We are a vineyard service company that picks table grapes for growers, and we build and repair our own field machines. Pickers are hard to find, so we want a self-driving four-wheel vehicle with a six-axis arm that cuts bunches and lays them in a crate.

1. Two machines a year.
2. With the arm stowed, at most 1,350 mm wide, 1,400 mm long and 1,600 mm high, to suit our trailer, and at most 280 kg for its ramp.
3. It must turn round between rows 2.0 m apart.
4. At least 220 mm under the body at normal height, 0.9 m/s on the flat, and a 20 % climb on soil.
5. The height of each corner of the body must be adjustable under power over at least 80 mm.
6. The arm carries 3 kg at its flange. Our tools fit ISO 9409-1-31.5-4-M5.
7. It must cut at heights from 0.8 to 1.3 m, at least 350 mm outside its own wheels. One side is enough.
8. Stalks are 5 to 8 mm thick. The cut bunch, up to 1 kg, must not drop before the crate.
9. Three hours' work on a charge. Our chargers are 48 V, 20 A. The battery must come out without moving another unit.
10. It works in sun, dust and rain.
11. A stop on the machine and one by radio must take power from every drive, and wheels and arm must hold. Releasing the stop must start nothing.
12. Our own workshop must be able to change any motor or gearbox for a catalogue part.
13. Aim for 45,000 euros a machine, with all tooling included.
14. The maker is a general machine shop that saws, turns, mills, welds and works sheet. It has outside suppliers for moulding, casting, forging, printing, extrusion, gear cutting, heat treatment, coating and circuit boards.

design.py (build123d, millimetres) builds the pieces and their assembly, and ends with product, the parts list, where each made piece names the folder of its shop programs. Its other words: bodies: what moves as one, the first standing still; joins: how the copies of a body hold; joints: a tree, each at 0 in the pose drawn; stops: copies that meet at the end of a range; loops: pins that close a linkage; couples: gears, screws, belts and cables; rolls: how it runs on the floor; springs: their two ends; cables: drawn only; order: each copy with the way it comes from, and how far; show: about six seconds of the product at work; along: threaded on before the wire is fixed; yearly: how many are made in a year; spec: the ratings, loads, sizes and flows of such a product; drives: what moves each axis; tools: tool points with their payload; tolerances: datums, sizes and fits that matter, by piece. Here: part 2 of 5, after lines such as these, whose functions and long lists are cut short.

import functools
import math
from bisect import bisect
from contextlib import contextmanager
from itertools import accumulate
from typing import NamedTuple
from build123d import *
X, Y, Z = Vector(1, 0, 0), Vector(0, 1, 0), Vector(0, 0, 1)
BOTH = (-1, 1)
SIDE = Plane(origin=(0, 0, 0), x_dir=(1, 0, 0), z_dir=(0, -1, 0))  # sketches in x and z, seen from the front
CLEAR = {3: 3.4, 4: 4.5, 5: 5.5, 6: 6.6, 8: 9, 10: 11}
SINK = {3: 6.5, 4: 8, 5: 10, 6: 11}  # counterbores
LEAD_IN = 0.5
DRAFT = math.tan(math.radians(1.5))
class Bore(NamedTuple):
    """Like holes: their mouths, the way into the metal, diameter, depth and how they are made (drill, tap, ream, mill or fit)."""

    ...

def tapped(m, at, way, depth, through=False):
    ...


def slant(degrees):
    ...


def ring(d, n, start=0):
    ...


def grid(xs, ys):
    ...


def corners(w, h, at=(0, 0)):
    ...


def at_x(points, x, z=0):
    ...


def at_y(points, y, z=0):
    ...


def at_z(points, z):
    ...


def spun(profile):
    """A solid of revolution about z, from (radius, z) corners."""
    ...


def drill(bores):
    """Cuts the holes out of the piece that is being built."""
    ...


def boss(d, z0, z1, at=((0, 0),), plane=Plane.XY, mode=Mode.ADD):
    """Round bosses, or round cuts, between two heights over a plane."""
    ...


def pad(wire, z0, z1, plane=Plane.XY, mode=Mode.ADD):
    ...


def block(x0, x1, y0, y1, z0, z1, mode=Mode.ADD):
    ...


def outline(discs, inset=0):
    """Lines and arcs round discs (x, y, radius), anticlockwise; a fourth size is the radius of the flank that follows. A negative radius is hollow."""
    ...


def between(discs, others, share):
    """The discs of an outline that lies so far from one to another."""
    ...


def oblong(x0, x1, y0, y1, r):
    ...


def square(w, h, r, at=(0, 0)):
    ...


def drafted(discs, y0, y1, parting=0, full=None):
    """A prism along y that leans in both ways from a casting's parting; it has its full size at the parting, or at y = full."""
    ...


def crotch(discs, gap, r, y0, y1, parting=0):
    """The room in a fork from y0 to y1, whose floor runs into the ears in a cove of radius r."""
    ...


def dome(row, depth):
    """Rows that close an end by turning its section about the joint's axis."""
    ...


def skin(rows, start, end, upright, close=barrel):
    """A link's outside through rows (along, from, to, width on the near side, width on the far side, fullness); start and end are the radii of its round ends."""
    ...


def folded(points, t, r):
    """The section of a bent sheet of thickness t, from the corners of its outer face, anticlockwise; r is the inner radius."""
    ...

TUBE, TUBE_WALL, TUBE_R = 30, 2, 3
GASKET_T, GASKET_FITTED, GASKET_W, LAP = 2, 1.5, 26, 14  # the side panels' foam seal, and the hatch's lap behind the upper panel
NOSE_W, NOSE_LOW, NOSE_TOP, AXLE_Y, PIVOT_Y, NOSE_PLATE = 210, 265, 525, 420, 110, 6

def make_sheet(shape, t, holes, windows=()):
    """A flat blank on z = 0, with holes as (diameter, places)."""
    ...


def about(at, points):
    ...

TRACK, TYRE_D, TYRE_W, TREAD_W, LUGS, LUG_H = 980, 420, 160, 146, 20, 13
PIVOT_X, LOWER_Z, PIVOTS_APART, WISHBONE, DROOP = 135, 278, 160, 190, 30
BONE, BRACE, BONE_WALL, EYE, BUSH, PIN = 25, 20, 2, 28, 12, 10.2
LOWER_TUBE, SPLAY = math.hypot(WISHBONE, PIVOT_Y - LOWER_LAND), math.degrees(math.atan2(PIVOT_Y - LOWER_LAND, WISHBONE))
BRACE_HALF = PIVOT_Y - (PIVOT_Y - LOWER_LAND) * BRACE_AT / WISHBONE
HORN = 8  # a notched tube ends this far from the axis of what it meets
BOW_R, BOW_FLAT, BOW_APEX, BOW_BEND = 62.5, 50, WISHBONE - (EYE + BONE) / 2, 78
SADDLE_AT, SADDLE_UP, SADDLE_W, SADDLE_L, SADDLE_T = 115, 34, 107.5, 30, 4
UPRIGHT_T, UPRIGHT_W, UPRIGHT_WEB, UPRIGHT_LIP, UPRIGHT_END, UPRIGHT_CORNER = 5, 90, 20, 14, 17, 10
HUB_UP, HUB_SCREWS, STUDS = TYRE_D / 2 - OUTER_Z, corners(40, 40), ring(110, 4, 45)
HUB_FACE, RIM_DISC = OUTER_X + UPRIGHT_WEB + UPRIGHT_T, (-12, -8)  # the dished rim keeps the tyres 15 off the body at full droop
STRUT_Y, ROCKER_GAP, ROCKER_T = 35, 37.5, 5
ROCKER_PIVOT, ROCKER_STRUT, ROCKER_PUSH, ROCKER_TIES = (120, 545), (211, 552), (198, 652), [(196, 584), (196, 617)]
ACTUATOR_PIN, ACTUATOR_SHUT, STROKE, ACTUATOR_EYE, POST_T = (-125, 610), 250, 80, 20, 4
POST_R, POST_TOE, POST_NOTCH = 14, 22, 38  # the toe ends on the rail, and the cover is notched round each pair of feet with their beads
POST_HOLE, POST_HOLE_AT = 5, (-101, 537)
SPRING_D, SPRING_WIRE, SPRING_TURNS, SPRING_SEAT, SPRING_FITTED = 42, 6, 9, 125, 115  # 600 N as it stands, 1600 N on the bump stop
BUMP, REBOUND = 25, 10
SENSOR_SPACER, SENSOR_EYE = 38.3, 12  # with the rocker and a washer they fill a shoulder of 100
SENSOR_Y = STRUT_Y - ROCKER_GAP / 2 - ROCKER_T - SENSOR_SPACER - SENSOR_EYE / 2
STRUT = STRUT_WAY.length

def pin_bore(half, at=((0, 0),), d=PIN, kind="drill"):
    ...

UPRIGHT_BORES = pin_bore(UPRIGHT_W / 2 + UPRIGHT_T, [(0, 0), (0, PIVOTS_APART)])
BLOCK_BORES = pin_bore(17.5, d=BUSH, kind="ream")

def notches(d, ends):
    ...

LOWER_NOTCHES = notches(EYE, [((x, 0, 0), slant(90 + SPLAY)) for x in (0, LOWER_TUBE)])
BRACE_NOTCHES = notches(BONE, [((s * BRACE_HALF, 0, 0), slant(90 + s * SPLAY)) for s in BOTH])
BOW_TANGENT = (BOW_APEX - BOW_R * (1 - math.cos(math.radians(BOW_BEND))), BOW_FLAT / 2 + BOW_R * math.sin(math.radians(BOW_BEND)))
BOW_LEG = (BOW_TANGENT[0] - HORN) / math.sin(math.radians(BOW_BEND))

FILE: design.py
BOW_END = (HORN, BOW_TANGENT[1] + BOW_LEG * math.cos(math.radians(BOW_BEND)))
BOW_NOTCHES = notches(EYE, [((0, s * PIVOT_Y, 0), -Y * s) for s in BOTH])


def make_round_tube(d, x0, x1, cuts):
    with BuildPart() as tube:
        boss(d, x0, x1, plane=Plane.YZ)
        boss(d - 2 * BONE_WALL, x0, x1, plane=Plane.YZ, mode=Mode.SUBTRACT)
        drill(cuts)
    return tube.part


def make_lower_tube():
    return make_round_tube(BONE, HORN, LOWER_TUBE - HORN, LOWER_NOTCHES)


def make_brace():
    return make_round_tube(BRACE, HORN + 1 - BRACE_HALF, BRACE_HALF - HORN - 1, BRACE_NOTCHES)


def make_upper_bow():
    flip = lambda p: (p[0], -p[1])
    with BuildPart() as bow:
        with BuildLine() as path:
            leg = Line(flip(BOW_END), flip(BOW_TANGENT))
            TangentArc(leg @ 1, (BOW_APEX, -BOW_FLAT / 2), tangent=leg % 1)
            Line((BOW_APEX, -BOW_FLAT / 2), (BOW_APEX, BOW_FLAT / 2))
            TangentArc((BOW_APEX, BOW_FLAT / 2), BOW_TANGENT, tangent=Y)
            Line(BOW_TANGENT, BOW_END)
        with BuildSketch(Plane(origin=leg @ 0, z_dir=leg % 0)):
            Circle(BONE / 2)
            Circle(BONE / 2 - BONE_WALL, mode=Mode.SUBTRACT)
        sweep(path=path.line)
        drill(BOW_NOTCHES)
    return bow.part


def make_upright():
    half, web = UPRIGHT_W / 2 + UPRIGHT_T, UPRIGHT_WEB + UPRIGHT_T
    with BuildPart() as upright:
        pad(folded([(-UPRIGHT_LIP, -half), (web, -half), (web, half), (-UPRIGHT_LIP, half)], UPRIGHT_T, UPRIGHT_T), -UPRIGHT_END, PIVOTS_APART + UPRIGHT_END)
        chamfer(upright.edges().filter_by(Axis.Y).group_by(Axis.X)[0], UPRIGHT_CORNER)
        boss(CLEAR[8], UPRIGHT_WEB, web, about((0, HUB_UP), HUB_SCREWS), Plane.YZ, Mode.SUBTRACT)
        boss(24.3, UPRIGHT_WEB, web, [(0, HUB_UP)], Plane.YZ, Mode.SUBTRACT)
        drill(UPRIGHT_BORES)
    return upright.part


def make_rocker_block():
    with BuildPart() as lug:
        block(-15, 15, -17.5, 17.5, NOSE_TOP - TUBE - ROCKER_PIVOT[1], 15)
        drill(BLOCK_BORES)
    return lug.part


def make_rocker_plate():
    shape = outline([(*ROCKER_PIVOT, 16), (150, 492, -40), (*ROCKER_STRUT, 18), (*ROCKER_PUSH, 15), (120, 627, -40)])
    return make_sheet(shape, ROCKER_T, [(PIN + 0.1, [ROCKER_PIVOT, ROCKER_STRUT, ROCKER_PUSH]), (CLEAR[8], ROCKER_TIES)])


def make_actuator_post():
    """It straddles the corner of the top rail, and is welded on both faces to its side and across its top."""
    x, z = ACTUATOR_PIN
    low, side, toe = NOSE_TOP - TUBE + TUBE_R, -NOSE_W / 2, TUBE - TUBE_R - NOSE_W / 2
    with BuildPart() as post:
        with BuildSketch() as plate:
            Polygon((x - POST_R, low), (side, low), (side, NOSE_TOP), (toe, NOSE_TOP), (toe, NOSE_TOP + POST_TOE), (x + POST_R, z - 27), (x + POST_R, z), (x - POST_R, z), align=None)
            fillet(plate.vertices().sort_by_distance((side, NOSE_TOP))[0], TUBE_R)
            with Locations(ACTUATOR_PIN):
                Circle(POST_R)
                Circle((PIN + 0.1) / 2, mode=Mode.SUBTRACT)
            with Locations(POST_HOLE_AT):
                Circle(POST_HOLE / 2, mode=Mode.SUBTRACT)
        extrude(amount=POST_T)
    return post.part


def eye_end(z, d, wide, y=0):
    boss(d, -y - wide / 2, -y + wide / 2, [(0, z)], SIDE)


def make_actuator_housing():
    """Its rear pin is the origin, the rod points to +z and the motor lies at -x."""
    with BuildPart() as case:
        eye_end(0, 22, ACTUATOR_EYE)
        block(-11, 11, -ACTUATOR_EYE / 2, ACTUATOR_EYE / 2, 0, 26)
        pad(outline(oblong(-60, 18, -20, 20, 9)), 25, 80)
        pad(square(34, 34, 5), 80, ACTUATOR_SHUT - 22)
        add(Pos(-39, 0, 0) * spun([(0, 80), (19, 80), (19, 168), (16, 172), (8, 172), (8, 176), (0, 176)]))
        boss(20.1, 90, ACTUATOR_SHUT, mode=Mode.SUBTRACT)
        boss(26.1, 90, 100.2 + STROKE + 0.3, mode=Mode.SUBTRACT)
        drill(pin_bore(20))
    return case.part


def make_actuator_rod():
    with BuildPart() as rod:
        boss(20, 90.3 - ACTUATOR_SHUT, -14)
        boss(16, -14, 0)
        boss(26, 90.3 - ACTUATOR_SHUT, 100.2 - ACTUATOR_SHUT)
        eye_end(0, 22, ACTUATOR_EYE)
        drill(pin_bore(20))
    return rod.part


DAMPER_TOP, PISTON = SPRING_SEAT + 70, 10


def make_damper_body():
    with BuildPart() as body:
        eye_end(0, 26, ROCKER_GAP - 0.5)
        add(spun([(0, 8), (9, 8), (13, 18), (13, SPRING_SEAT - 8), (SPRING_D / 2 + 1, SPRING_SEAT - 5), (SPRING_D / 2 + 1, SPRING_SEAT), (14, SPRING_SEAT), (14, DAMPER_TOP), (0, DAMPER_TOP)]))
        boss(20.1, 60, DAMPER_TOP - 10, mode=Mode.SUBTRACT)
        boss(10.1, 60, DAMPER_TOP, mode=Mode.SUBTRACT)
        drill(pin_bore(20))
    return body.part


def make_damper_rod():
    seat, piston = SPRING_SEAT + SPRING_FITTED, DAMPER_TOP - 10 - REBOUND
    with BuildPart() as rod:
        eye_end(STRUT, 26, ROCKER_GAP - 0.5)
        add(spun([(0, piston - PISTON), (10, piston - PISTON), (10, piston), (5, piston), (5, DAMPER_TOP + BUMP), (12, DAMPER_TOP + BUMP), (14, seat), (SPRING_D / 2 + 1, seat), (SPRING_D / 2 + 1, seat + 5), (11, seat + 12), (11, STRUT - 14), (8, STRUT - 8), (0, STRUT - 8)]))
        drill(pin_bore(20, [(0, STRUT)]))
    return rod.part


def make_spring():
    """As fitted, with ground ends."""
    coil = Helix(SPRING_FITTED / SPRING_TURNS, SPRING_FITTED + SPRING_WIRE, (SPRING_D - SPRING_WIRE) / 2, center=(0, 0, -SPRING_WIRE / 2))
    with BuildPart() as spring:
        with BuildSketch(Plane(origin=coil @ 0, z_dir=coil % 0)):
            Circle(SPRING_WIRE / 2)
        sweep(path=coil, is_frenet=True)
        block(-SPRING_D, SPRING_D, -SPRING_D, SPRING_D, 0, SPRING_FITTED, Mode.INTERSECT)
    return spring.part


def make_sensor_body():
    with BuildPart() as sensor:
        eye_end(STRUT, 20, SENSOR_EYE)
        boss(7, STRUT - 30, STRUT - 8)
        boss(14, 95, STRUT - 25)
        boss(6.1, 95, 240, mode=Mode.SUBTRACT)
        drill(pin_bore(20, [(0, STRUT)]))
    return sensor.part


def make_sensor_rod():
    """Its eye carries the sleeve that fills the saddle."""
    y0, y1 = 0.25 - SADDLE_W / 2 - SENSOR_Y, STRUT_Y - ROCKER_GAP * 1.5 - 0.25 - SENSOR_Y
    with BuildPart() as rod:
        eye_end(0, 20, SENSOR_EYE)
        eye_end(0, 15, y1 - y0, (y0 + y1) / 2)
        boss(6, 8, 200)
        drill(pin_bore(40))
    return rod.part


HUB_LENGTH = TRACK / 2 + RIM_DISC[0] - HUB_FACE
HUB_HOLES = [Bore(at_z(HUB_SCREWS, 0), Z, 8, 13, "tap")]


def make_hub_stator():
    """Axle flange on z = 0, axle, and the stator with gear and brake."""
    with BuildPart() as stator:
        add(spun([(0, -4), (12, -4), (12, 0), (38, 0), (38, 15), (25, 20), (25, 50), (17.5, 50), (17.5, 72), (66, 72), (66, 128), (15, 128), (15, 143), (0, 143)]))
        drill(HUB_HOLES)
    return stator.part


def make_hub_rotor():
    with BuildPart() as rotor:
        add(spun([(17.55, 50.2), (30, 50.2), (34, 56), (66, 62), (76, 68), (76, 74), (74, 74), (74, HUB_LENGTH - 6), (70, HUB_LENGTH), (30, HUB_LENGTH), (30, HUB_LENGTH + 12), (26, HUB_LENGTH + 16), (0, HUB_LENGTH + 16), (0, 143.2), (15.05, 143.2), (15.05, 129), (67, 129), (67, 71), (17.55, 71)]))
        boss(10, HUB_LENGTH, HUB_LENGTH + 20, STUDS)
        boss(7, 60, 68, ring(138, 6))
    return rotor.part


def make_rim():
    """8 inch rim; z points away from the vehicle."""
    outer = [(116, 78), (116, 75.5), (114, 73), (104, 72), (101.5, 69), (101.5, 48), (92, 38), (90, 12)]
    inner = [(113.5, 78), (112, 75.5), (102.5, 74.3), (99, 70), (99, 49), (89.6, 39), (87.5, 14)]
    seat, face = RIM_DISC
    disc = [(87.5, face + 7), (78, face + 5), (72, face), (30.2, face), (30.2, seat), (73, seat), (79, seat + 5), (87.5, seat + 5)]
    back = lambda points: [(r, -z) for r, z in points]
    with BuildPart() as rim:
        add(spun(inner + disc + back(inner)[::-1] + back(outer) + outer[::-1]))
        boss(CLEAR[10], seat, face, STUDS, mode=Mode.SUBTRACT)
    return rim.part


def make_tyre():
    """A rounded crown with square shoulders; the chevron lugs lap at the middle and end flush with the sidewalls."""
    r, w, edge = TYRE_D / 2, TYRE_W / 2, TREAD_W / 2
    crown = r - LUG_H
    with BuildPart() as tyre:
        with BuildSketch(Plane.XZ):
            with BuildLine():
                ThreePointArc((crown - 10, -edge - 0.5), (crown, 0), (crown - 10, edge + 0.5))
                Line((crown - 13, 12 - edge), (crown - 13, edge - 12))
                for s in BOTH:
                    ThreePointArc((crown - 10, s * (edge + 0.5)), (155, s * w), (114, s * 73))
                    Polyline([(a, s * z) for a, z in ((114, 73), (104, 72), (101.5, 69), (101.5, 62), (155, w - 8), (crown - 13, edge - 12))])
            make_face()
        revolve(axis=Axis.Z)
        stations = [(-5, 0, r - 0.2, 6), (18, 9, r - 0.4, 8), (46, 17, r - 2.5, 8.5), (edge, 22, r - 7, 9)]  # across, turn, top and half width
        lugs = [Solid.make_loft([Pos(0, 0, s * z) * Rot(0, 0, turn) * Wire.make_polygon([(top - 21, -half - 3), (top, -half), (top, half), (top - 21, half + 3)]) for z, turn, top, half in stations]) for s in BOTH]
        add([Rot(0, 0, 180 * k / LUGS + 4.5) * lugs[k % 2] for k in range(2 * LUGS)])
    return tyre.part


# ---------------------------------------------------------------- arm: axes and drives

ARM_AT = (290, -65)
SHOULDER, LINK, OFFSET, FOREARM, FLANGE = 330, 290, 20, 310, 75
LINK_LEAN, ELBOW_LIFT, WRIST_LIFT = 3, 1, 3


class Reducer(NamedTuple):
    """A closed strain wave unit: z = 0 is its flange's face toward the input."""

    od: float
    flange: float
    pcd: float
    n: int
    m: int
    body: float
    depth: float
    out_z: float
    length: float
    bore: float
    shaft: float
    out_d: float
    out_pcd: float
    out_n: int
    out_m: int
    in_d: float
    in_pcd: float
    jacks: tuple = ()  # angles of the flange's two M4 jacking threads

    @property
    def low(self):
        return self.out_z + 1 - self.length


class Servo(NamedTuple):
    side: float
    length: float
    corner: float
    pilot: float
    pcd: float
    m: int
    shaft: float
    reach: float
    key: float


class Belt(NamedTuple):
    pitch: float
    width: float
    teeth: int
    driven: int
    driver: int

    def radius(self, teeth):
        return teeth * self.pitch / (2 * math.pi)

    @property
    def centres(self):
        r1, r2, c = self.radius(self.driven), self.radius(self.driver), self.teeth * self.pitch / 2
        for _ in range(30):
            a = math.asin((r1 - r2) / c)
            c = (self.teeth * self.pitch - r1 * (math.pi + 2 * a) - r2 * (math.pi - 2 * a)) / (2 * math.cos(a))
        return c


SIZE_25 = Reducer(115, 9, 102, 12, 4, 90, 27.5, 21, 55.5, 29, 35, 76, 57, 12, 4, 42, 35.5)
SIZE_20 = Reducer(95, 8, 84, 12, 3, 74, 25.5, 19, 51.5, 21, 26, 62, 46, 8, 4, 34, 27.5)
SIZE_17 = Reducer(84, 7, 74, 12, 3, 64, 28.5, 20, 56.5, 19, 24, 54, 40, 12, 3, 32, 25.5)
SIZE_14 = Reducer(70, 6.5, 62, 8, 3, 50, 6.5, 15.5, 34, 0, 8, 40, 28, 6, 3, 8, 0, (67.5, -67.5))
SERVO_400 = Servo(60, 95, 7, 50, 70, 5, 14, 30, 5)
SERVO_200 = SERVO_400._replace(length=80)
SERVO_100 = Servo(38, 76, 3, 30, 45, 3, 8, 18, 3)
SERVO_50 = SERVO_100._replace(length=66)
BELT_1, BELT_2, BELT_3 = Belt(5, 9, 75, 32, 26), Belt(5, 9, 79, 32, 26), Belt(5, 9, 82, 28, 26)  # HTD 5M
BELT_4, BELT_5 = Belt(3, 9, 55, 40, 24), Belt(3, 6, 89, 30, 30)  # HTD 3M
TOOTH = {5: (0.57, 2.1, 3.2, 1.2), 3: (0.38, 1.25, 2, 0.8)}  # HTD: pitch line over the tips, groove's depth and width, back
PILOT = 2  # how deep an output sits in its link
HUB_SEAT, HUB_WEB = 4, 6  # of a pulley on a hollow input
BEARINGS = {"Shoulder": (80, 100, 10), "Elbow": (60, 78, 10), "Wrist": (40, 52, 7)}
TIGHT, SLIDING, FLOAT = 0.03, 0.02, 0.5  # these bearings are tight on their trunnions and float in their greased seats; the reducer's bearing alone locates a link
PLATE, SLOT_TRAVEL = 3, 3  # motor plates
ZERO_PIN = 4  # the gauge pin by which the axes are mastered
STOCK = 2  # on the castings' machined faces
LAND = 1  # of a cover's seat, outside its gasket
CHEEK_SINK = 9.5  # counterbores of the cheeks' screws under the covers
CLIP_W, CLIP_BAND, CLIP_TAB, CLIP_ARM = 10, 2, 1.6, 7  # of the harness clips: width, band with its lining, both legs, and from the screw to the bundle


def reducer_output_holes(r):
    return [Bore(at_z(ring(r.out_pcd, r.out_n), r.out_z), -Z, r.out_m, 1.5 * r.out_m + 1, "tap")]


def reducer_input_holes(r):
    return [Bore(at_z(ring(r.in_pcd, 6), r.low), Z, 3, 5, "tap")] if r.bore else []


def jack_spots(r):
    """Where the jacking threads lie in a link's side view; the covers' last two screws stand there."""
    return [((p := slant(a) * r.pcd / 2).X, p.Y) for a in r.jacks]


def reducer_jack_holes(r):
    return [tapped(4, [(x, -y, 0) for x, y in jack_spots(r)], Z, r.flange, True)] if r.jacks else []


def make_reducer_housing(r):
    with BuildPart() as case:
        boss(r.body, -r.depth, r.out_z - 3)
        chamfer(case.edges().filter_by(GeomType.CIRCLE), 0.8)
        boss(r.od, 0, r.flange)
        boss(r.m + 0.5, 0, r.flange, ring(r.pcd, r.n), mode=Mode.SUBTRACT)
        drill(reducer_jack_holes(r))
        boss(r.out_d + 0.2, 2, r.out_z, mode=Mode.SUBTRACT)
        Hole(r.shaft / 2 + 0.1)
    return case.part


def make_reducer_output(r):
    with BuildPart() as disc:
        boss(r.out_d, 2.1, r.out_z)
        chamfer(disc.edges().filter_by(GeomType.CIRCLE), 0.5)
        drill(reducer_output_holes(r))
        Hole(r.shaft / 2 + 0.1)
    return disc.part


def make_reducer_input(r):
    with BuildPart() as shaft:
        boss(r.shaft, r.low, r.out_z + 1 if r.bore else r.out_z - 1)
        if r.bore:
            boss(r.in_d, r.low, -r.depth - 0.4)
            drill(reducer_input_holes(r))
            Hole(r.bore / 2)
        else:
            block(0, r.shaft / 2 + 1.2, -1.5, 1.5, r.low + 1, -r.depth - 1)  # key
    return shaft.part


def servo_holes(s):
    return [Bore(at_z(ring(s.pcd, 4, 45), 0), -Z, s.m, 2 * s.m, "tap")]


def make_servo_case(s):
    """Flange on z = 0, then stator, brake and encoder cap."""
    with BuildPart() as case:
        pad(square(s.side, s.side, s.corner), -2.4 * s.m, 0)
        pad(square(s.side - 1, s.side - 1, s.side / 4), -0.55 * s.length, 0)
        pad(square(s.side, s.side, s.side / 4), -0.82 * s.length, -0.55 * s.length)
        pad(square(s.side - 4, s.side - 4, s.side / 4), -s.length, -0.82 * s.length)
        boss(s.pilot, 0, 2.5)
        drill(servo_holes(s))
        boss(s.shaft + 0.1, -0.8 * s.length, 3, mode=Mode.SUBTRACT)
        boss(s.side / 2 + 1, -0.5 * s.length - 0.1, -11.9, mode=Mode.SUBTRACT)
    return case.part


def make_servo_rotor(s):
    with BuildPart() as rotor:
        boss(s.shaft, 1 - 0.8 * s.length, s.reach)
        chamfer(rotor.edges().filter_by(GeomType.CIRCLE), 0.5)
        boss(s.side / 2, -0.5 * s.length, -12)
        block(0, s.shaft / 2 + 0.4 * s.key, -s.key / 2, s.key / 2, 4, s.reach - 1)  # key
    return rotor.part


def belt_point(b, s, h):
    """The point s along the loop, clockwise from the top of the driven pulley, and h outside the pitch line."""
    r1, r2, c = b.radius(b.driven), b.radius(b.driver), b.centres
    a = math.asin((r1 - r2) / c)
    run, wrap = c * math.cos(a), r2 * (math.pi - 2 * a)
    if s < run:
        return (r1 + h) * math.sin(a) + s * math.cos(a), (r1 + h) * math.cos(a) - s * math.sin(a)
    if s < run + wrap:
        t = math.pi / 2 - a - (s - run) / r2
        return c + (r2 + h) * math.cos(t), (r2 + h) * math.sin(t)
    s -= run + wrap
    if s < run:
        return c + (r2 + h) * math.sin(a) - s * math.cos(a), -(r2 + h) * math.cos(a) - s * math.sin(a)
    t = a - math.pi / 2 - (s - run) / r1
    return (r1 + h) * math.cos(t), (r1 + h) * math.sin(t)


def pulley_turns(b):
    """How far each pulley stands turned, so that a groove meets a tooth of the belt."""
    x1, y1 = belt_point(b, (b.teeth - 1) * b.pitch, 0)
    x2, y2 = belt_point(b, (math.ceil(b.centres / b.pitch) + 1) * b.pitch, 0)
    return math.degrees(math.atan2(y1, x1)), math.degrees(math.atan2(y2, x2 - b.centres))


def make_belt(b):
    over, deep, wide, back = TOOTH[b.pitch]
    tooth = [(-0.44 * wide, 0), (-0.25 * wide, 0.85 * deep), (0.25 * wide, 0.85 * deep), (0.44 * wide, 0)]
    inside = [belt_point(b, (k * b.pitch + u) % (b.teeth * b.pitch), 0.03 - over - h) for k in range(b.teeth) for u, h in tooth]
    with BuildPart() as belt:
        pad(outline([(0, 0, b.radius(b.driven) + back), (b.centres, 0, b.radius(b.driver) + back)]), -b.width / 2, b.width / 2)
        pad(Wire.make_polygon(inside), -b.width, b.width, mode=Mode.SUBTRACT)
    return belt.part


def pulley_length(b):
    return b.width + 4 if b.width > 6 else b.width + 3.5


def toothed_rim(b, teeth, flanged):
    over, deep, wide, _ = TOOTH[b.pitch]
    tip, half = b.radius(teeth) - over, pulley_length(b) / 2
    groove = [(tip, -wide / 2), (tip - deep, -0.32 * wide), (tip - deep, 0.32 * wide), (tip, wide / 2)]
    pad(Wire.make_polygon([(r * math.cos(a := 2 * math.pi * k / teeth + u / tip), r * math.sin(a)) for k in range(teeth) for r, u in groove]), -half, half)
    if flanged:
        for s in BOTH:
            boss(2 * tip + 4.5, s * (half - 1.2), s * half)


def set_screw_size(s):
    return (4, 8) if s.shaft > 10 else (3, 5)


def pulley_holes(s):
    m, length = set_screw_size(s)
    return [Bore([(-s.shaft / 2 + 1, 0, 0)], -X, m, length + 1.5, "tap")]


def make_motor_pulley(b, s, flanged=True):
    with BuildPart() as pulley:
        toothed_rim(b, b.driver, flanged)
        Hole(s.shaft / 2 + 0.01)
        block(0, s.shaft / 2 + 0.4 * s.key + 0.2, -s.key / 2 - 0.01, s.key / 2 + 0.01, -10, 10, mode=Mode.SUBTRACT)  # keyway
        drill([pulley_holes(s)[0]._replace(depth=30)])
    return pulley.part


def make_hub_pulley(b, r):
    """It is centred on the reducer's input, which comes from +z."""
    half = pulley_length(b) / 2
    with BuildPart() as pulley:
        toothed_rim(b, b.driven, False)
        boss(r.in_d + 0.02, half - HUB_SEAT, half, mode=Mode.SUBTRACT)
        boss(r.in_pcd + 6.2, -half, half - HUB_SEAT - HUB_WEB, mode=Mode.SUBTRACT)
        boss(3.2, -half, half, ring(r.in_pcd, 6), mode=Mode.SUBTRACT)
        Hole(r.bore / 2)
    return pulley.part


def make_bearing_ring(name, outer):
    bore, od, wide = BEARINGS[name]
    mid, lip = (bore + od) / 4, 0.6
    race = [(mid - lip, 0), (mid - lip, 0.3 * wide), (mid + lip, 0.4 * wide), (mid + lip, 0.6 * wide), (mid - lip, 0.7 * wide), (mid - lip, wide)]
    edge, s = (od / 2, 1) if outer else (bore / 2, -1)
    with BuildPart() as part:
        add(spun([*((r + s * 0.03, z) for r, z in race), (edge - s * 0.3, wide), (edge, wide - 0.3), (edge, 0.3), (edge - s * 0.3, 0)]))
    return part.part


def make_motor_plate(s, feet, shape, slide, bores=()):
    """The motor's axis is z; it slides in its slots along the angle slide to tighten the belt."""
    m = 5 if s.side > 40 else 4
    with BuildPart() as plate:
        with BuildSketch():
            add(Face(outline(shape)))
            Circle(s.pilot / 2 + 0.15, mode=Mode.SUBTRACT)
            with PolarLocations(s.pcd / 2, 4, 45):
                Circle(CLEAR[s.m] / 2, mode=Mode.SUBTRACT)
            with Locations(*feet):
                SlotCenterToCenter(SLOT_TRAVEL, CLEAR[m], rotation=slide, mode=Mode.SUBTRACT)
        extrude(amount=PLATE)
        drill(bores)
    return plate.part


def output_seat(r, place, way, face, wall):
    """Where a reducer's output is screwed on: pilot and screw holes."""
    floor = face + sum(way) * PILOT
    return [
        Bore(place([(0, 0)], face), way, r.out_d + 0.02, PILOT, "fit"),
        Bore(place(ring(r.out_pcd, r.out_n), floor), way, CLEAR[r.out_m], wall - PILOT),
    ]


def flange_seat(r, place, way, face, seat, wall):
    """Where a reducer's flange is screwed on: counterbore, centring bore and threads."""
    return [
        Bore(place([(0, 0)], face), way, r.od + 2, abs(seat - face), "mill"),
        Bore(place([(0, 0)], seat), way, r.body + 0.02, wall, "fit"),
        tapped(r.m, place(ring(r.pcd, r.n), seat), way, wall, True),
    ]


def inner_seat(r, place, gap, seat):
    """Where a reducer goes into a cheek from the fork's side: counterbore, centring bore and blind threads."""
    return [
        Bore(place([(0, 0)], -gap), -Y, r.od + 2, seat - gap, "mill"),
        Bore(place([(0, 0)], -seat), -Y, r.body + 0.02, BELT_RIM - seat, "fit"),
        tapped(r.m, place(ring(r.pcd, r.n), -seat), -Y, 2 * r.m + 1),
    ]


def zero_hole(at, way, through=0):
    """A reamed hole that lines up with its mate in the next link at the axis's zero; blind, or through a wall so thick."""
    return Bore([at], way, ZERO_PIN, through or ZERO_PIN, "ream", bool(through))


def make_gauge_plug():
    with BuildPart() as plug:
        boss(ZERO_PIN + 2, 0, 1)
        boss(ZERO_PIN + 0.08, -5, 0)
        boss(ZERO_PIN - 2, -5, 0, mode=Mode.SUBTRACT)
    return plug.part


def clip_centre(d):
    return d / 2 + CLIP_ARM, d / 2 + CLIP_BAND


def make_cable_clip(d):
    """Its screw is on z; it grips a bundle that runs along y."""
    centre = clip_centre(d)
    with BuildPart() as clip:
        boss(d + 2 * CLIP_BAND, -CLIP_W / 2, CLIP_W / 2, [centre], SIDE)
        block(0, centre[0], 0.5 - CLIP_W / 2, CLIP_W / 2 - 0.5, 0, CLIP_TAB)
        boss(CLIP_W - 1, 0, CLIP_TAB)
        boss(d, -CLIP_W / 2, CLIP_W / 2, [centre], SIDE, Mode.SUBTRACT)
        boss(CLEAR[4], 0, CLIP_TAB, mode=Mode.SUBTRACT)
    return clip.part


def shifted(place, dz):
    return lambda points, level: place(points, level, dz)


# ---------------------------------------------------------------- arm: base and turntable

BASE_D, BASE_TOP_D, BASE_H, BASE_WALL = 216, 208, 162, 6
FOOT, FOOT_T, FOOT_BOLTS = 200, 12, corners(172, 172)
FOOT_DOWELS = [(62, 92), (-62, -92)]
BOX_BACK, BOX_W, BOX_H = -168, 132, 136
A1_SEAT, A1_DECK, A1_MOTOR_Z = 145, 10, 97
A1_FEET = corners(40, 88)
A1_CLIP = tapped(4, [(69, -31, 0)], Z, PLATE, True)  # on the motor plate
SOCKET_PLATE, SOCKET_Z = (118, 120, 2), 68
SOCKET_SCREWS = corners(104, 106)
SOCKET_FACE = BOX_BACK - GASKET_FITTED - SOCKET_PLATE[2]
BASE_CLAMP, BASE_CLAMP_Z = -78, 78  # angle and height of the conduit's clamp
CLAMP_WAY = Vector(math.cos(math.radians(BASE_CLAMP)), math.sin(math.radians(BASE_CLAMP)))
CLAMP_SPOT = CLAMP_WAY * 105 + Z * BASE_CLAMP_Z
A1_MOTOR_FEET = [(u - BELT_1.centres, v) for u, v in A1_FEET]
LEDGE_X, LEDGE_Y, LEDGE_Z = (-BELT_1.centres - 29, -BELT_1.centres + 29), (35, 54), A1_MOTOR_Z + PLATE
BASE_BORES = [
    *flange_seat(SIZE_25, at_z, -Z, BASE_H, A1_SEAT, A1_DECK),
    Bore(at_z(FOOT_BOLTS, FOOT_T), -Z, 18, 2, "sink"),
    Bore(at_z(FOOT_BOLTS, 0), Z, CLEAR[8], FOOT_T),
    Bore(at_z(FOOT_DOWELS, 0), Z, 6, 7, "ream", False),
    tapped(5, at_z(A1_MOTOR_FEET, LEDGE_Z), Z, 10),
    tapped(4, at_x(SOCKET_SCREWS, BOX_BACK, SOCKET_Z), X, 8),
    Bore([tuple(CLAMP_SPOT + CLAMP_WAY * 3)], -CLAMP_WAY, 14, 3, "sink"),
    tapped(4, [tuple(CLAMP_SPOT)], -CLAMP_WAY, 8, True),
]
TURNTABLE_D, TURNTABLE_Z, TURNTABLE_T = 200, BASE_H + 2, 9
A1_ZERO = 95  # radius, outside the seal
BASE_ZERO = zero_hole((A1_ZERO, 0, BASE_H), -Z)
BASE_TAP_WAY = Vector(-1, -1).normalized()
BASE_TAP = tapped(5, [tuple(BASE_TAP_WAY * (BASE_TOP_D / 2 + 0.5) + Z * 154)], -BASE_TAP_WAY, 5.5)  # spare, for a clamp
A1_SEAL = (180, 164, 3)  # greased felt, squeezed to the gap under the turntable
A1_LINER, A4_LINER = (26, 23, 76), (17, 15, 78)  # outside, bore, length


def base_blank(stock=0):
    with BuildPart() as blank:
        add(spun([(0, -stock), (BASE_D / 2, -stock), (BASE_TOP_D / 2, BASE_H - 8), (BASE_TOP_D / 2 - 3 * (1 + stock / 8), BASE_H + stock), (0, BASE_H + stock)]))
        foot, box = oblong(-FOOT / 2, FOOT / 2, -FOOT / 2, FOOT / 2, 14), oblong(BOX_BACK - 8, 0, -BOX_W / 2 - 2, BOX_W / 2 + 2, 10)
        add(Solid.make_loft([Pos(0, 0, z) * outline(foot, z * DRAFT) for z in (-stock, FOOT_T)], ruled=True))
        add(Solid.make_loft([Pos(0, 0, z) * outline(box, z * DRAFT + bevel) for z, bevel in ((-stock, 0), (BOX_H - 5, 0), (BOX_H - 1.5, 1.5), (BOX_H, 5))], ruled=True))
        pad(Wire.make_polygon([(BOX_BACK - 2.1 * stock, -5), (BOX_BACK - 0.8 * stock, BOX_H + 1), (-200, BOX_H + 1), (-200, -5)]), -100, 100, SIDE, Mode.SUBTRACT)
    return blank.part


def base_rooms():
    """The core: the round room and the connector box, with the print below."""
    r0, r1, deck = BASE_D / 2 - BASE_WALL, BASE_TOP_D / 2 - BASE_WALL, A1_SEAT - A1_DECK
    inside = BOX_W / 2 - BASE_WALL - 1
    with BuildPart() as core:
        add(spun([(0, -30), (r0 - 5, -30), (r0 - 4, -STOCK), (r0 - 4, FOOT_T), (r0 - 0.5, FOOT_T + 6), (r1, BASE_H - 14), (r1 - 6, BASE_H - 8), (72, BASE_H - 8), (66, deck), (42, deck), (42, A1_SEAT + 3), (55, A1_SEAT + 3), (54.5, BASE_H + 20), (0, BASE_H + 20)]))
        box = oblong(BOX_BACK + 12, -40, -inside, inside, 8)
        add(Solid.make_loft([Pos(0, 0, z) * outline(box, inset) for z, inset in ((-30, 1), (-STOCK, 0), (BOX_H - 7, 1))], ruled=True))
        for s in BOTH:  # ledges for the motor plate
            block(*LEDGE_X, s * LEDGE_Y[0], s * BOX_W / 2, LEDGE_Z - STOCK, BOX_H, mode=Mode.SUBTRACT)
    return core.part

SOCKET_WINDOW = oblong(-51, 51, SOCKET_Z - 44, SOCKET_Z + 44, 11)


def make_arm_base():
    with BuildPart() as base:
        add(base_blank())
        add(base_rooms(), mode=Mode.SUBTRACT)
        pad(outline(SOCKET_WINDOW), BOX_BACK - 1, BOX_BACK + 15, Plane.YZ, Mode.SUBTRACT)
        block(*LEDGE_X, -LEDGE_Y[1], LEDGE_Y[1], LEDGE_Z - STOCK, LEDGE_Z, mode=Mode.SUBTRACT)
        drill([*BASE_BORES, BASE_ZERO, BASE_TAP])
    return base.part


SOCKETS = {"Main socket": ((-24, -17), 40), "Wrist socket": ((29, 22), 32)}  # place and thread


def make_socket_plate():
    w, h, t = SOCKET_PLATE
    with BuildPart() as plate:
        pad(square(w, h, 5), 0, t)
        boss(CLEAR[4], 0, t, SOCKET_SCREWS, mode=Mode.SUBTRACT)
        for at, m in SOCKETS.values():
            boss(m + 0.4, 0, t, [at], mode=Mode.SUBTRACT)
    return plate.part


def make_socket_gasket():
    return make_sheet(square(*SOCKET_PLATE[:2], 5), GASKET_T, [(CLEAR[4], SOCKET_SCREWS)], [Pos(0, -SOCKET_Z) * outline(SOCKET_WINDOW)])


def make_a1_seal():
    outer, inner, t = A1_SEAL
    return make_sheet(Wire.make_circle(outer / 2), t, [(inner, [(0, 0)])])


def make_a1_motor_plate():
    first, second, *others = oblong(-32, 32, -52, 52, 8)
    return make_motor_plate(SERVO_400, A1_FEET, [first, second, (*A1_CLIP.at[0][:2], 8), (46, -6, -12), *others], 0, [A1_CLIP])


# ---------------------------------------------------------------- arm: column (origin on A2)

COLUMN_FOOT = TURNTABLE_Z + TURNTABLE_T - SHOULDER
COLUMN_GAP, COLUMN_SIDE, BELT_RIM = 40, 70, 88  # half the fork's opening, the seats of the cable cover and the motor plate, and the belt covers' seat
COLUMN_BELLY = [(2, 1, 70, 400), (-61, -165, 20), (54, -165, 20, -320)]  # the side view at the parting
COLUMN_RIB, COLUMN_RIB_HALF = [(-64, -104, 25, 200), (-79, -165, 10), (-50, -165, 10)], 24  # on its back
COLUMN_COVER = [(9, 14, 51, 250), (-61, -143, 13.5), (30, -143, 13.5, -260)]
COLUMN_CROWNS = {-1: [(7, 11, 24, 170), (-42, -131, 8), (2, -131, 8, -300)], 1: [(6, 8, 29, 170), (-40, -129, 8), (12, -129, 8, -300)]}
COLUMN_SLOT = [(-125, -110, 14), (-44, -110, -26), (-6, -88, -15), (115, -140, 14), (105, 90, 14), (-115, 90, 14)]
COLUMN_ROOM = [(-46, -107, 18), (-56, -185, 8), (24, -185, 8), (24, -128, 8), (-5, -97, 8)]
COLUMN_CHANNEL, COLUMN_WINDOW = oblong(-40, 26, -146, -20, 12), oblong(-36, 24, -146, -104, 12)
A2_SEAT = 57
A2_MOTOR = (-31, -math.sqrt(BELT_2.centres**2 - 31**2))
A2_FEET = [(42, -18), (42, 10), (-19, 42)]
A2_WINDOW = oblong(-63, 1, COLUMN_FOOT + 3.5, -88, 7)  # milled; its sill carries the gasket
A2_POCKET = [(-56, -146.5, 7), (13, -146.5, 7), (13, -95, 7), (-50, -76, 9), (-56, -95, 7)]  # for the motor plate
COLUMN_BOLTS, COLUMN_BOLT_SEAT = grid((-75, 55), (-14, 14)), -143
COLUMN_DOWELS = [(-78, -2), (60, -2)]
COLUMN_BOSS = (31, -144)  # this screw stands in the motor's room
COLUMN_CHEEK_SCREWS, COLUMN_CHEEK_SEAT = [(-69, -108), (-69, -124), COLUMN_BOSS, (26, -107)], -72
COLUMN_CHEEK_DOWELS = [(-71, -142), (40, -126)]
COLUMN_COVER_SCREWS = [(-65, -58), (35, -48), (31, -128), (38, 44), (-19, 45)]
CHANNEL_FLOOR = 57
COLUMN_CLIP = tapped(4, [(-6, CHANNEL_FLOOR, -88)], -Y, 8)
A2_ZERO = 55  # radius, under the cable cover
COLUMN_ZERO = [zero_hole((0, COLUMN_SIDE, A2_ZERO), -Y, COLUMN_SIDE - COLUMN_GAP)]
COLUMN_TAPS = [tapped(4, [(-92, 0, z) for z in (-122, -138)], X, 9)]  # spare, for clamps
COLUMN_BORES = [
    Bore(at_y([(0, 0)], COLUMN_GAP), Y, BEARINGS["Shoulder"][1] + SLIDING, 12 + FLOAT, "fit"),
    tapped(5, at_y(COLUMN_CHEEK_SCREWS, -COLUMN_GAP), Y, 15),
    Bore(at_y(COLUMN_CHEEK_DOWELS, -COLUMN_GAP), Y, 6, 8, "ream", False),
    tapped(4, at_y(COLUMN_COVER_SCREWS, COLUMN_SIDE), -Y, 9),
    Bore(at_z(COLUMN_BOLTS, -80), -Z, SINK[6], -80 - COLUMN_BOLT_SEAT, "sink"),
    Bore(at_z(COLUMN_BOLTS, COLUMN_FOOT), Z, CLEAR[6], COLUMN_BOLT_SEAT - COLUMN_FOOT),
    Bore(at_z(COLUMN_DOWELS, COLUMN_FOOT), Z, 6, 7, "ream", False),
]
COLUMN_CHEEK_BORES = [
    *inner_seat(SIZE_25, at_y, COLUMN_GAP, A2_SEAT),
    Bore(at_y(COLUMN_CHEEK_SCREWS, -BELT_RIM), Y, CHEEK_SINK, BELT_RIM + COLUMN_CHEEK_SEAT, "sink"),
    Bore(at_y(COLUMN_CHEEK_SCREWS, -COLUMN_GAP), -Y, CLEAR[5], -COLUMN_CHEEK_SEAT - COLUMN_GAP),
    Bore(at_y(COLUMN_CHEEK_DOWELS, -COLUMN_GAP), -Y, 6, 7, "ream", False),
    tapped(5, at_y(about(A2_MOTOR, A2_FEET), -COLUMN_SIDE), Y, 10),
    tapped(4, at_y(COLUMN_COVER_SCREWS, -BELT_RIM), Y, 9),
]
TURNTABLE_BORES = [
    tapped(6, at_z(COLUMN_BOLTS, TURNTABLE_T), -Z, TURNTABLE_T, True),
    Bore(at_z(COLUMN_DOWELS, TURNTABLE_T), -Z, 6, TURNTABLE_T, "ream"),
    Bore(at_z(ring(SIZE_25.out_pcd, SIZE_25.out_n), TURNTABLE_T), -Z, CLEAR[4], TURNTABLE_T - PILOT),
    zero_hole((A1_ZERO, 0, TURNTABLE_T), -Z, TURNTABLE_T),
]
TURNTABLE_STEPS = [(SIZE_25.out_d + 0.02, PILOT), (SIZE_25.shaft + 2, PILOT + 2), (A1_LINER[0], TURNTABLE_T)]


def make_turntable():
    with BuildPart() as table:
        boss(TURNTABLE_D, 0, TURNTABLE_T)
        for d, depth in TURNTABLE_STEPS:
            boss(d, 0, depth, mode=Mode.SUBTRACT)
        chamfer(table.edges().filter_by(GeomType.CIRCLE).group_by(Axis.Z)[0] + table.edges().filter_by(GeomType.CIRCLE).group_by(Axis.Z)[-1], LEAD_IN)
        drill(TURNTABLE_BORES)
    return table.part


def make_liner(outer, bore, length):
    """It keeps the cables off a spinning hollow shaft; z = 0 is under its collar."""
    with BuildPart() as liner:
        boss(outer + 0.09, -length, 0)
        chamfer(liner.edges().group_by(Axis.Z)[0], LEAD_IN)
        boss(outer + 6, 0, 2)
        Hole(bore / 2)
    return liner.part


def half_of(y0, y1):
    block(-400, 400, y0, y1, -400, 400, mode=Mode.INTERSECT)


def cut_off(x, way, stock, y0=-60, y1=60):
    """Takes off what lies beyond a face across x; as cast, its stock leans from the parting."""
    levels = [y0, 0, y1] if stock and y0 < 0 < y1 else [y0, y1]
    face = [(x + way * (1.5 * stock - abs(y) * DRAFT * bool(stock)), y) for y in levels]
    pad(Wire.make_polygon([*face, (x + way * 300, y1), (x + way * 300, y0)]), -100, 100, mode=Mode.SUBTRACT)


def column_half(side, seat, stock):
    """From the parting to a cover's seat, the side view draws in to the cover's outline."""
    share = lambda y: (y / seat + (y / seat) ** 3) / 2
    return Solid.make_loft([SIDE.offset(-side * y) * outline(between(COLUMN_BELLY, COLUMN_COVER, share(y)), -LAND * share(y)) for y in ((seat + stock) * k / 5 for k in range(6))])


def column_blank(stock=0, cheek=False):
    with BuildPart() as blank:
        add(column_half(-1, BELT_RIM, stock))
        if cheek:
            half_of(-100, -COLUMN_GAP + stock)
        else:
            half_of(-COLUMN_GAP - stock, 100)
            add([column_half(1, COLUMN_SIDE, stock), drafted(COLUMN_RIB, -COLUMN_RIB_HALF, COLUMN_RIB_HALF)])
        foot, parting = COLUMN_FOOT - stock / 2, [(0, COLUMN_FOOT - stock / 2 - 100 * DRAFT)] if stock else []
        pad(Wire.make_polygon([(-100, foot), *parting, (100, foot), (100, -200), (-100, -200)]), -120, 120, Plane.YZ, Mode.SUBTRACT)
    return blank.part


def column_rooms():
    with BuildPart() as room:
        add(drafted(COLUMN_ROOM, -70, 34))
        boss(14, 18, COLUMN_GAP + STOCK, [COLUMN_BOSS], SIDE, Mode.SUBTRACT)
    bearing = [(0, 1, 45), (0, -1, 45)]
    return [crotch(COLUMN_SLOT, COLUMN_GAP, 10, -70, COLUMN_GAP), room.part, drafted(COLUMN_WINDOW, 20, 90), drafted(COLUMN_CHANNEL, CHANNEL_FLOOR, 90), drafted(bearing, 30, 90, full=50)]


def column_cheek_rooms():
    """They open toward the outside, and need no core."""
    window, pocket = ([(x, z, r - STOCK) for x, z, r in discs] for discs in (A2_WINDOW, A2_POCKET))
    top = -BELT_RIM - 10
    return [drafted(pocket, top, -COLUMN_SIDE - STOCK, top, -BELT_RIM), drafted(window, top, -15, top), drafted([(0, 0.5, 42.5), (0, -0.5, 42.5)], top, -15, top)]


def casting(blank, rooms, bores):  # a foundry would round the inside corners to R3; here they are sharp
    with BuildPart() as piece:
        add(blank)
        for room in rooms:
            add(room, mode=Mode.SUBTRACT)
        drill(bores)
    return piece.part


def make_column():
    return casting(column_blank(), column_rooms(), [*COLUMN_BORES, *COLUMN_ZERO, *COLUMN_TAPS, COLUMN_CLIP])


def make_column_cheek():
    with BuildPart() as cheek:
        add(casting(column_blank(cheek=True), column_cheek_rooms(), COLUMN_CHEEK_BORES))
        pad(outline(A2_WINDOW), COLUMN_GAP, BELT_RIM, SIDE, Mode.SUBTRACT)
        pad(outline(A2_POCKET), COLUMN_SIDE, BELT_RIM, SIDE, Mode.SUBTRACT)
    return cheek.part


def make_a2_motor_plate():
    shape = [(-24, -24, 7), (42, -23, 8), (42, 24, 8), (-19, 43, 8), (-24, 26, 7)]
    return make_motor_plate(SERVO_400, A2_FEET, shape, math.degrees(math.atan2(A2_MOTOR[1], A2_MOTOR[0])))


# ---------------------------------------------------------------- arm: link (origin on A2)

LINK_ROWS = (
    (-60, -60, 60, 38, 38, 6), (15, -62, 60, 38, 38, 6), (50, -66, 59, 38, 38, 6), (78, -70, 58, 38, 38, 5), (95, -73, 57, 40, 39, 3.5), (105, -74, 56, 52, 46, 2.9), (111, -75, 55, 69, 58, 2.9),
    (115, -76, 55, 87, 69, 3.2), (120, -77, 55, 100, 80, 3.7), (130, -78, 55, 106, 84, 4), (160, -80, 56, 108, 86, 4), (205, -78, 57, 108, 86, 4), (250, -70, 59, 108, 86, 4), (349, -59, 59, 108, 86, 4),
)
LINK_HUB, LINK_SPLIT, LINK_GAP, LINK_SIDE, LINK_COVE = 38, -26, 47, 70, 20
LINK_COVER = [(1, LINK + 2, 48, 480), (-44, 138, 23, 400), (24, 134, 19)]
LINK_CROWNS = {-1: [(0, LINK, 22, 480), (-30, 142, 12, 400), (6, 140, 10)], 1: [(0, LINK, 28, 480), (-34, 148, 12, 400), (10, 146, 10)]}
LINK_LUG = [(-42, LINK + 26, 7), (-50, LINK + 31, 7)]  # on the rim of the far ear
LINK_SLOT = [(-110, 184, 18), (-29, 169, -20), (8, 175, -16), (92, 106, 18), (90, 372, 18), (-95, 372, 18)]
LINK_ROOM = [(0, 0, 48), (26, 132, 9), (8, 175, 10), (-29, 168, 17), (-54, 160, 9)]
LINK_CHANNEL = oblong(-36, 22, 150, 280, 12)
A3_SEAT = 62
A3_MOTOR = (-14, LINK - math.sqrt(BELT_3.centres**2 - 14**2))
A3_FEET = [(-22, 46), (22, 46), (0, 58)]
A3_WINDOW, A3_RECESS, A3_RECESS_FLOOR = oblong(-45.5, 17.5, 121, 184, 16), oblong(-47.5, 19.5, 119, 186, 7), 57  # for the motor and its flange
A3_POCKET = [*A3_RECESS[:2], (12.5, 203, 7), (-14, 213.5, 9), (-40.5, 203, 7)]  # for the motor plate
LINK_WINDOW = oblong(-42, 14, 134, 184, 10)
LINK_SCREWS, LINK_SCREW_SEAT = [(-41, -24), (0, -47), (41, -24), (-40, 42), (38, 42)], -31
LINK_TOP_SCREWS, LINK_TOP_SEAT = [(-55, 132), (30, 130), (-58, 168)], -60
LINK_DOWELS = [(-51, 14), (-64, 149)]
LINK_COVER_SCREWS = [(-58, 152), (34, 152), (-53, 232), (38, 232), (-29, LINK + 30), (29, LINK + 30)]
LINK_FLOOR, LINK_CLIP_AT, LINK_CLIP_BOSS = 30, (5, 84), 6
LINK_CLIP = tapped(4, at_y([LINK_CLIP_AT], LINK_FLOOR - LINK_CLIP_BOSS), Y, 8)
A3_ZERO = 43.5  # radius, under the cable cover
LINK_ZERO = [zero_hole((0, LINK_HUB, A2_ZERO), -Y), zero_hole((0, LINK_SIDE, LINK + A3_ZERO), -Y, LINK_SIDE - LINK_GAP)]
LINK_BORES = [
    Bore(at_y([(0, LINK)], LINK_GAP), Y, BEARINGS["Elbow"][1] + SLIDING, 12 + FLOAT, "fit"),
    tapped(5, at_y(LINK_SCREWS + LINK_TOP_SCREWS, LINK_SPLIT), Y, 13),
    Bore(at_y(LINK_DOWELS, LINK_SPLIT), Y, 6, 8, "ream", False),
    tapped(4, at_y(LINK_COVER_SCREWS, LINK_SIDE), -Y, 9),
]
LINK_CHEEK_BORES = [
    *inner_seat(SIZE_20, shifted(at_y, LINK), LINK_GAP, A3_SEAT),
    Bore(at_y([(0, 0)], -LINK_HUB - 1), Y, SIZE_25.out_d + 0.02, PILOT + 1, "fit"),
    Bore(at_y([(0, 0)], PILOT - LINK_HUB), Y, SIZE_25.shaft + 2, 2, "mill"),
    Bore(at_y(ring(SIZE_25.out_pcd, SIZE_25.out_n), LINK_SPLIT), -Y, CLEAR[4], LINK_HUB - PILOT + LINK_SPLIT),
    Bore(at_y(LINK_SCREWS, -LINK_HUB - 1), Y, SINK[5], LINK_HUB + 1 + LINK_SCREW_SEAT, "sink"),
    Bore(at_y(LINK_TOP_SCREWS, -BELT_RIM), Y, CHEEK_SINK, BELT_RIM + LINK_TOP_SEAT, "sink"),
    Bore(at_y(LINK_TOP_SCREWS, LINK_SPLIT), -Y, CLEAR[5], LINK_SPLIT - LINK_TOP_SEAT),
    Bore(at_y(LINK_SCREWS, LINK_SPLIT), -Y, CLEAR[5], LINK_SPLIT - LINK_SCREW_SEAT),
    Bore(at_y(LINK_DOWELS, LINK_SPLIT), -Y, 6, 5, "ream", False),
    tapped(5, at_y([(A3_MOTOR[0] + u, A3_MOTOR[1] + v) for u, v in A3_FEET], -LINK_SIDE), Y, 10),
    tapped(4, at_y(LINK_COVER_SCREWS, -BELT_RIM), Y, 9),
]


def trunnion(name, face, shoulder, stock):
    """A hollow pin toward +y for the bearing in the fork's far ear; as cast, it is a cone."""
    bore, _, wide = BEARINGS[name]
    r, end = (bore + TIGHT) / 2, shoulder + wide
    if stock:
        return [(0, face - 12), (r + 3.4, face - 12), (r + 2.6, end + stock), (0, end + stock)]
    return [(0, face - 12), (r + 3.4, face - 12), (r + 3.1, shoulder), (r, shoulder), (r, end - LEAD_IN), (r - LEAD_IN, end), (0, end)]


def link_blank(stock=0, cheek=False):
    with BuildPart() as blank:
        add(skin(LINK_ROWS, 60, 59, True, dome))
        if cheek:
            half_of(-BELT_RIM - stock, LINK_SPLIT + stock)
        else:
            half_of(LINK_SPLIT - stock, LINK_SIDE + stock)
            add(drafted(LINK_LUG, 40, 62, full=LINK_GAP))
            add(Rot(-90, 0, 0) * spun(trunnion("Shoulder", LINK_HUB, COLUMN_GAP + 2, stock)))
    return blank.part


def link_rooms():
    with BuildPart() as room:
        add(drafted(LINK_ROOM, -55, LINK_FLOOR))
        boss(14, -LINK_FLOOR, LINK_CLIP_BOSS - LINK_FLOOR, [LINK_CLIP_AT], SIDE, Mode.SUBTRACT)
        boss(15, -31, -LINK_SPLIT + STOCK, LINK_SCREWS + LINK_TOP_SCREWS + LINK_DOWELS, SIDE, Mode.SUBTRACT)
    trunnion_bore, bearing = [(0, 0.5, 34), (0, -0.5, 34)], [(0, LINK + 1, 34), (0, LINK - 1, 34)]
    return [crotch(LINK_SLOT, LINK_GAP, LINK_COVE, -55, LINK_GAP), room.part, drafted(LINK_WINDOW, 20, 90), drafted(LINK_CHANNEL, 62, 90), drafted(bearing, 40, 90, full=60), drafted(trunnion_bore, 20, 72, full=52)]


def link_cheek_rooms():
    parting, bore = LINK_SPLIT + STOCK, [(0, LINK + 1, 34), (0, LINK - 1, 34)]
    return [crotch(LINK_SLOT, LINK_GAP, LINK_COVE, -LINK_GAP, 0, parting), drafted(A3_WINDOW, -108, 0, parting, -A3_RECESS_FLOOR), drafted(bore, -108, -40, parting)]


def make_link():
    return casting(link_blank(), link_rooms(), [*LINK_BORES, *LINK_ZERO, LINK_CLIP])


def make_link_cheek():
    with BuildPart() as cheek:
        add(casting(link_blank(cheek=True), link_cheek_rooms(), LINK_CHEEK_BORES))
        pad(outline(A3_POCKET), LINK_SIDE, BELT_RIM, SIDE, Mode.SUBTRACT)
        pad(outline(A3_RECESS), A3_RECESS_FLOOR, BELT_RIM, SIDE, Mode.SUBTRACT)
    return cheek.part


def make_a3_motor_plate():
    return make_motor_plate(SERVO_200, A3_FEET, [(-24, -24, 7), (24, -24, 7), (23, 48, 8), (0, 59, 8), (-23, 48, 8)], 84)


# ---------------------------------------------------------------- arm: elbow (origin on A3)

ELBOW_FRONT, A4_SEAT, A4_WALL = 136, 120, 10
ELBOW_ROWS = ((-58, -50, 80, 45, 45, 5), (25, -48, 81, 45, 45, 5), (70, -37, 81, 45, 45, 4.5), (100, -30, 79, 46, 46, 3.4), (ELBOW_FRONT + 4, -28, 68, 48, 48, 2))
ELBOW_SIDE, LID_SEAT, LID_END, ELBOW_FLOOR = 45, -38, 104, 30
ELBOW_ROOM = [(0, 0, 36), (84, -10, 8), (84, 56, 8), (-8, 36, 29)]
A4_ROOM, A4_ROOM_HALF = [(-5, 25, 5), (95, 25, 5), (95, 67, 5), (76, 71, 5), (-5, 71, 5)], 23.5
A4_PAD, A4_PAD_H = oblong(32, 66, 28, 58, 4), 2  # the bracket's milled seat
A4_MOTOR_X, A4_MOTOR_Z = 70.5, OFFSET + BELT_4.centres
A4_FEET, A4_SCREW_SEAT = [(44, 53), (60, 40)], 38  # reached from outside, past the link's ear
A4_PORT, A4_PORT_D, A4_PORT_SEAT = (82, 36), 14, 41  # to feel the belt and lever the motor up
LID = [(0, -1, 44), (92, -12, 10), (92, 56, 10), (-10, 36, 35)]
LID_SCREWS = [(-37, -10), (-37, 44), (-16, 62), (-8, -37), (45, -27), (82, -15), (96, -1), (96, 42)]
LID_DOWELS = [(-39, 16), (95, 55)]
LID_SCREW_SEAT, LID_EDGE = LID_SEAT - 2.8, 1
ELBOW_CLIP = tapped(4, [(38, ELBOW_FLOOR + A4_PAD_H, 4)], Y, 8)
ELBOW_BORES = [
    *flange_seat(SIZE_17, shifted(at_x, OFFSET), -X, ELBOW_FRONT, A4_SEAT, A4_WALL)[:1],
    Bore(at_x([(0, 0)], A4_SEAT, OFFSET), -X, SIZE_17.body + 0.02, 30, "fit"),
    tapped(3, at_x(ring(SIZE_17.pcd, SIZE_17.n), A4_SEAT, OFFSET), -X, 7),
    tapped(4, at_y(LID_SCREWS, LID_SEAT), Y, 10.5),
    Bore(at_y(LID_DOWELS, LID_SEAT), Y, 4, 7, "ream", False),
]
ELBOW_SIDE_BORES = [
    Bore(at_y(A4_FEET, ELBOW_SIDE + 1), -Y, 16, ELBOW_SIDE + 1 - A4_SCREW_SEAT, "sink"),
    Bore(at_y([A4_PORT], ELBOW_SIDE + 1), -Y, 18, ELBOW_SIDE + 1 - A4_PORT_SEAT, "sink"),
    Bore(at_y(A4_FEET, A4_SCREW_SEAT), -Y, 4 + SLOT_TRAVEL, A4_SCREW_SEAT - ELBOW_FLOOR),
    Bore(at_y([A4_PORT], A4_PORT_SEAT), -Y, A4_PORT_D, A4_PORT_SEAT - ELBOW_FLOOR),
    zero_hole((0, ELBOW_SIDE, A3_ZERO), -Y),
    zero_hole((106, 46.5, OFFSET), -Y),  # a gauge with two pins bridges A4
]
LID_BORES = [
    Bore(at_y([(0, 0)], -ELBOW_SIDE), Y, SIZE_20.out_d + 0.02, PILOT, "fit"),
    Bore(at_y([(0, 0)], PILOT - ELBOW_SIDE), Y, SIZE_20.shaft + 2, 2, "mill"),
    Bore(at_y(ring(SIZE_20.out_pcd, SIZE_20.out_n), PILOT - ELBOW_SIDE), Y, CLEAR[4], ELBOW_SIDE + LID_SEAT - PILOT),
    Bore(at_y(LID_SCREWS, -ELBOW_SIDE), Y, 7.5, ELBOW_SIDE + LID_SCREW_SEAT, "sink"),
    Bore(at_y(LID_SCREWS, LID_SCREW_SEAT), Y, CLEAR[4], LID_SEAT - LID_SCREW_SEAT),
    Bore(at_y(LID_DOWELS, -ELBOW_SIDE), Y, 4, ELBOW_SIDE + LID_SEAT, "ream"),
]


def elbow_blank(stock=0):
    with BuildPart() as blank:
        add(skin(ELBOW_ROWS, 58, 0, False))
        cut_off(LID_END, -1, stock, y1=LID_SEAT - stock)
        cut_off(ELBOW_FRONT, 1, stock)
        add(Rot(-90, 0, 0) * spun(trunnion("Elbow", ELBOW_SIDE, LINK_GAP + 2, stock)))
    return blank.part


def elbow_rooms(stock=0):
    with BuildPart() as room:
        add(drafted(ELBOW_ROOM, -65, ELBOW_FLOOR + A4_PAD_H))
        pad(outline(A4_PAD), stock - ELBOW_FLOOR, -ELBOW_SIDE, SIDE, Mode.SUBTRACT)
        boss(12, 24, STOCK - LID_SEAT, LID_SCREWS + LID_DOWELS, SIDE, Mode.SUBTRACT)
    nose = Pos(0, 0, OFFSET) * Rot(0, 90, 0) * spun([(0, 80), (29, 80), (29, A4_SEAT + 3), (40, A4_SEAT + 3), (40, ELBOW_FRONT + 25), (0, ELBOW_FRONT + 25)])
    return [room.part, drafted(A4_ROOM, -A4_ROOM_HALF, A4_ROOM_HALF), nose, drafted([(0, 0.1, 26.9), (0, -0.1, 26.9)], 20, 80, full=59)]


def make_elbow():
    return casting(elbow_blank(), elbow_rooms(), [*ELBOW_BORES, *ELBOW_SIDE_BORES, ELBOW_CLIP])


def make_elbow_lid():
    with BuildPart() as lid:
        pad(outline(LID), -LID_SEAT, ELBOW_SIDE, SIDE)
        chamfer(lid.faces().sort_by(Axis.Y)[0].edges(), LID_EDGE)
        drill(LID_BORES)
    return lid.part


A4_BRACKET = (32, -21, 33, 60, 73.5)  # rear end, near edge, and heights: from, foot to, motor leg to
A4_BRACKET_BORES = [tapped(4, at_y(A4_FEET, ELBOW_FLOOR), -Y, PLATE, True)]


def make_a4_motor_bracket():
    rear, near, low, foot_top, top = A4_BRACKET
    front, mid = A4_MOTOR_X + PLATE, (0, A4_MOTOR_Z)
    with BuildPart() as bracket:
        pad(folded([(front, near), (front, ELBOW_FLOOR), (rear, ELBOW_FLOOR)], PLATE, PLATE), low, top)
        block(0, 100, 20, 40, foot_top, 100, mode=Mode.SUBTRACT)
        boss(SERVO_100.pilot + 0.3, 60, 80, [mid], Plane.YZ, Mode.SUBTRACT)
        boss(CLEAR[3], 60, 80, [(u, v + A4_MOTOR_Z) for u, v in ring(SERVO_100.pcd, 4, 45)], Plane.YZ, Mode.SUBTRACT)
        drill(A4_BRACKET_BORES)
    return bracket.part


def make_port_plug():
    with BuildPart() as plug:
        boss(A4_PORT_D + 3, 0, 2)
        boss(A4_PORT_D + 0.08, -6, 0)
        boss(A4_PORT_D - 2, -6, 0, mode=Mode.SUBTRACT)
    return plug.part


# ---------------------------------------------------------------- arm: forearm and wrist (origin on A5)

FOREARM_ROOT = ELBOW_FRONT + 2 - FOREARM
FOREARM_ROWS = ((FOREARM_ROOT - 4, -47, 47, 47, 47, 2), (-140, -49, 48, 44, 44, 3.6), (-100, -50, 49, 43, 43, 4.6), (-50, -46, 45, 42, 42, 5), (41, -41, 41, 42, 42, 5))
FOREARM_GAP, FOREARM_SIDE, FOREARM_STEP, CHEEK_EDGE = 31.5, 43.5, -153, 2
FOREARM_COVER = [(0, 0, 38.5, 700), (-112, 11, 33, 90), (-112, -11, 33, 700)]
FOREARM_CROWNS = {-1: [(0, 0, 13, 700), (-113, 6, 17, 60), (-113, -6, 17, 700)], 1: [(4, 0, 24, 700), (-112, 8, 20, 60), (-112, -8, 20, 700)]}
FOREARM_CHEEK = [(x, z, r + CHEEK_EDGE, bow + CHEEK_EDGE) for x, z, r, bow in FOREARM_COVER]
FOREARM_SLOT = [(-72, -68, 5), (65, -65, 8), (65, 65, 8), (-72, 68, 5), (-62, 8, -16), (-62, -8, -16)]
FOREARM_ROOM, FOREARM_WINDOW = oblong(-144, -63, -32, 32, 10), oblong(-128, -66, -23, 23, 8)
A5_SEAT, A5_MOTOR = 37, (-BELT_5.centres, 0)
A5_FEET, A5_WINDOW = [(-30, -12), (-30, 12)], oblong(-110, -67, -21, 21, 4)
FOREARM_SCREWS, FOREARM_SCREW_SEAT = grid((-126, -76), (-32, 32)), -36.5
FOREARM_DOWELS = [(-101, -34), (-101, 34)]
FOREARM_RIM_SCREWS = [(-137, 0), (-52, -31), (-52, 31)]
FOREARM_COVER_SCREWS = FOREARM_RIM_SCREWS + jack_spots(SIZE_14)
FOREARM_CLIP = (-88, 31)
FOREARM_CLAMP = (-145, -8, 46)
PLUG_D, PLUG_SEAT = 48, -56  # the driver's way to the A4 screws
A5_ZERO = 32  # radius, under the cable cover
FOREARM_ZERO = [zero_hole((FOREARM_ROOT + 9, 46.5, 0), -Y), zero_hole((A5_ZERO, FOREARM_SIDE, 0), -Y, FOREARM_SIDE - FOREARM_GAP)]
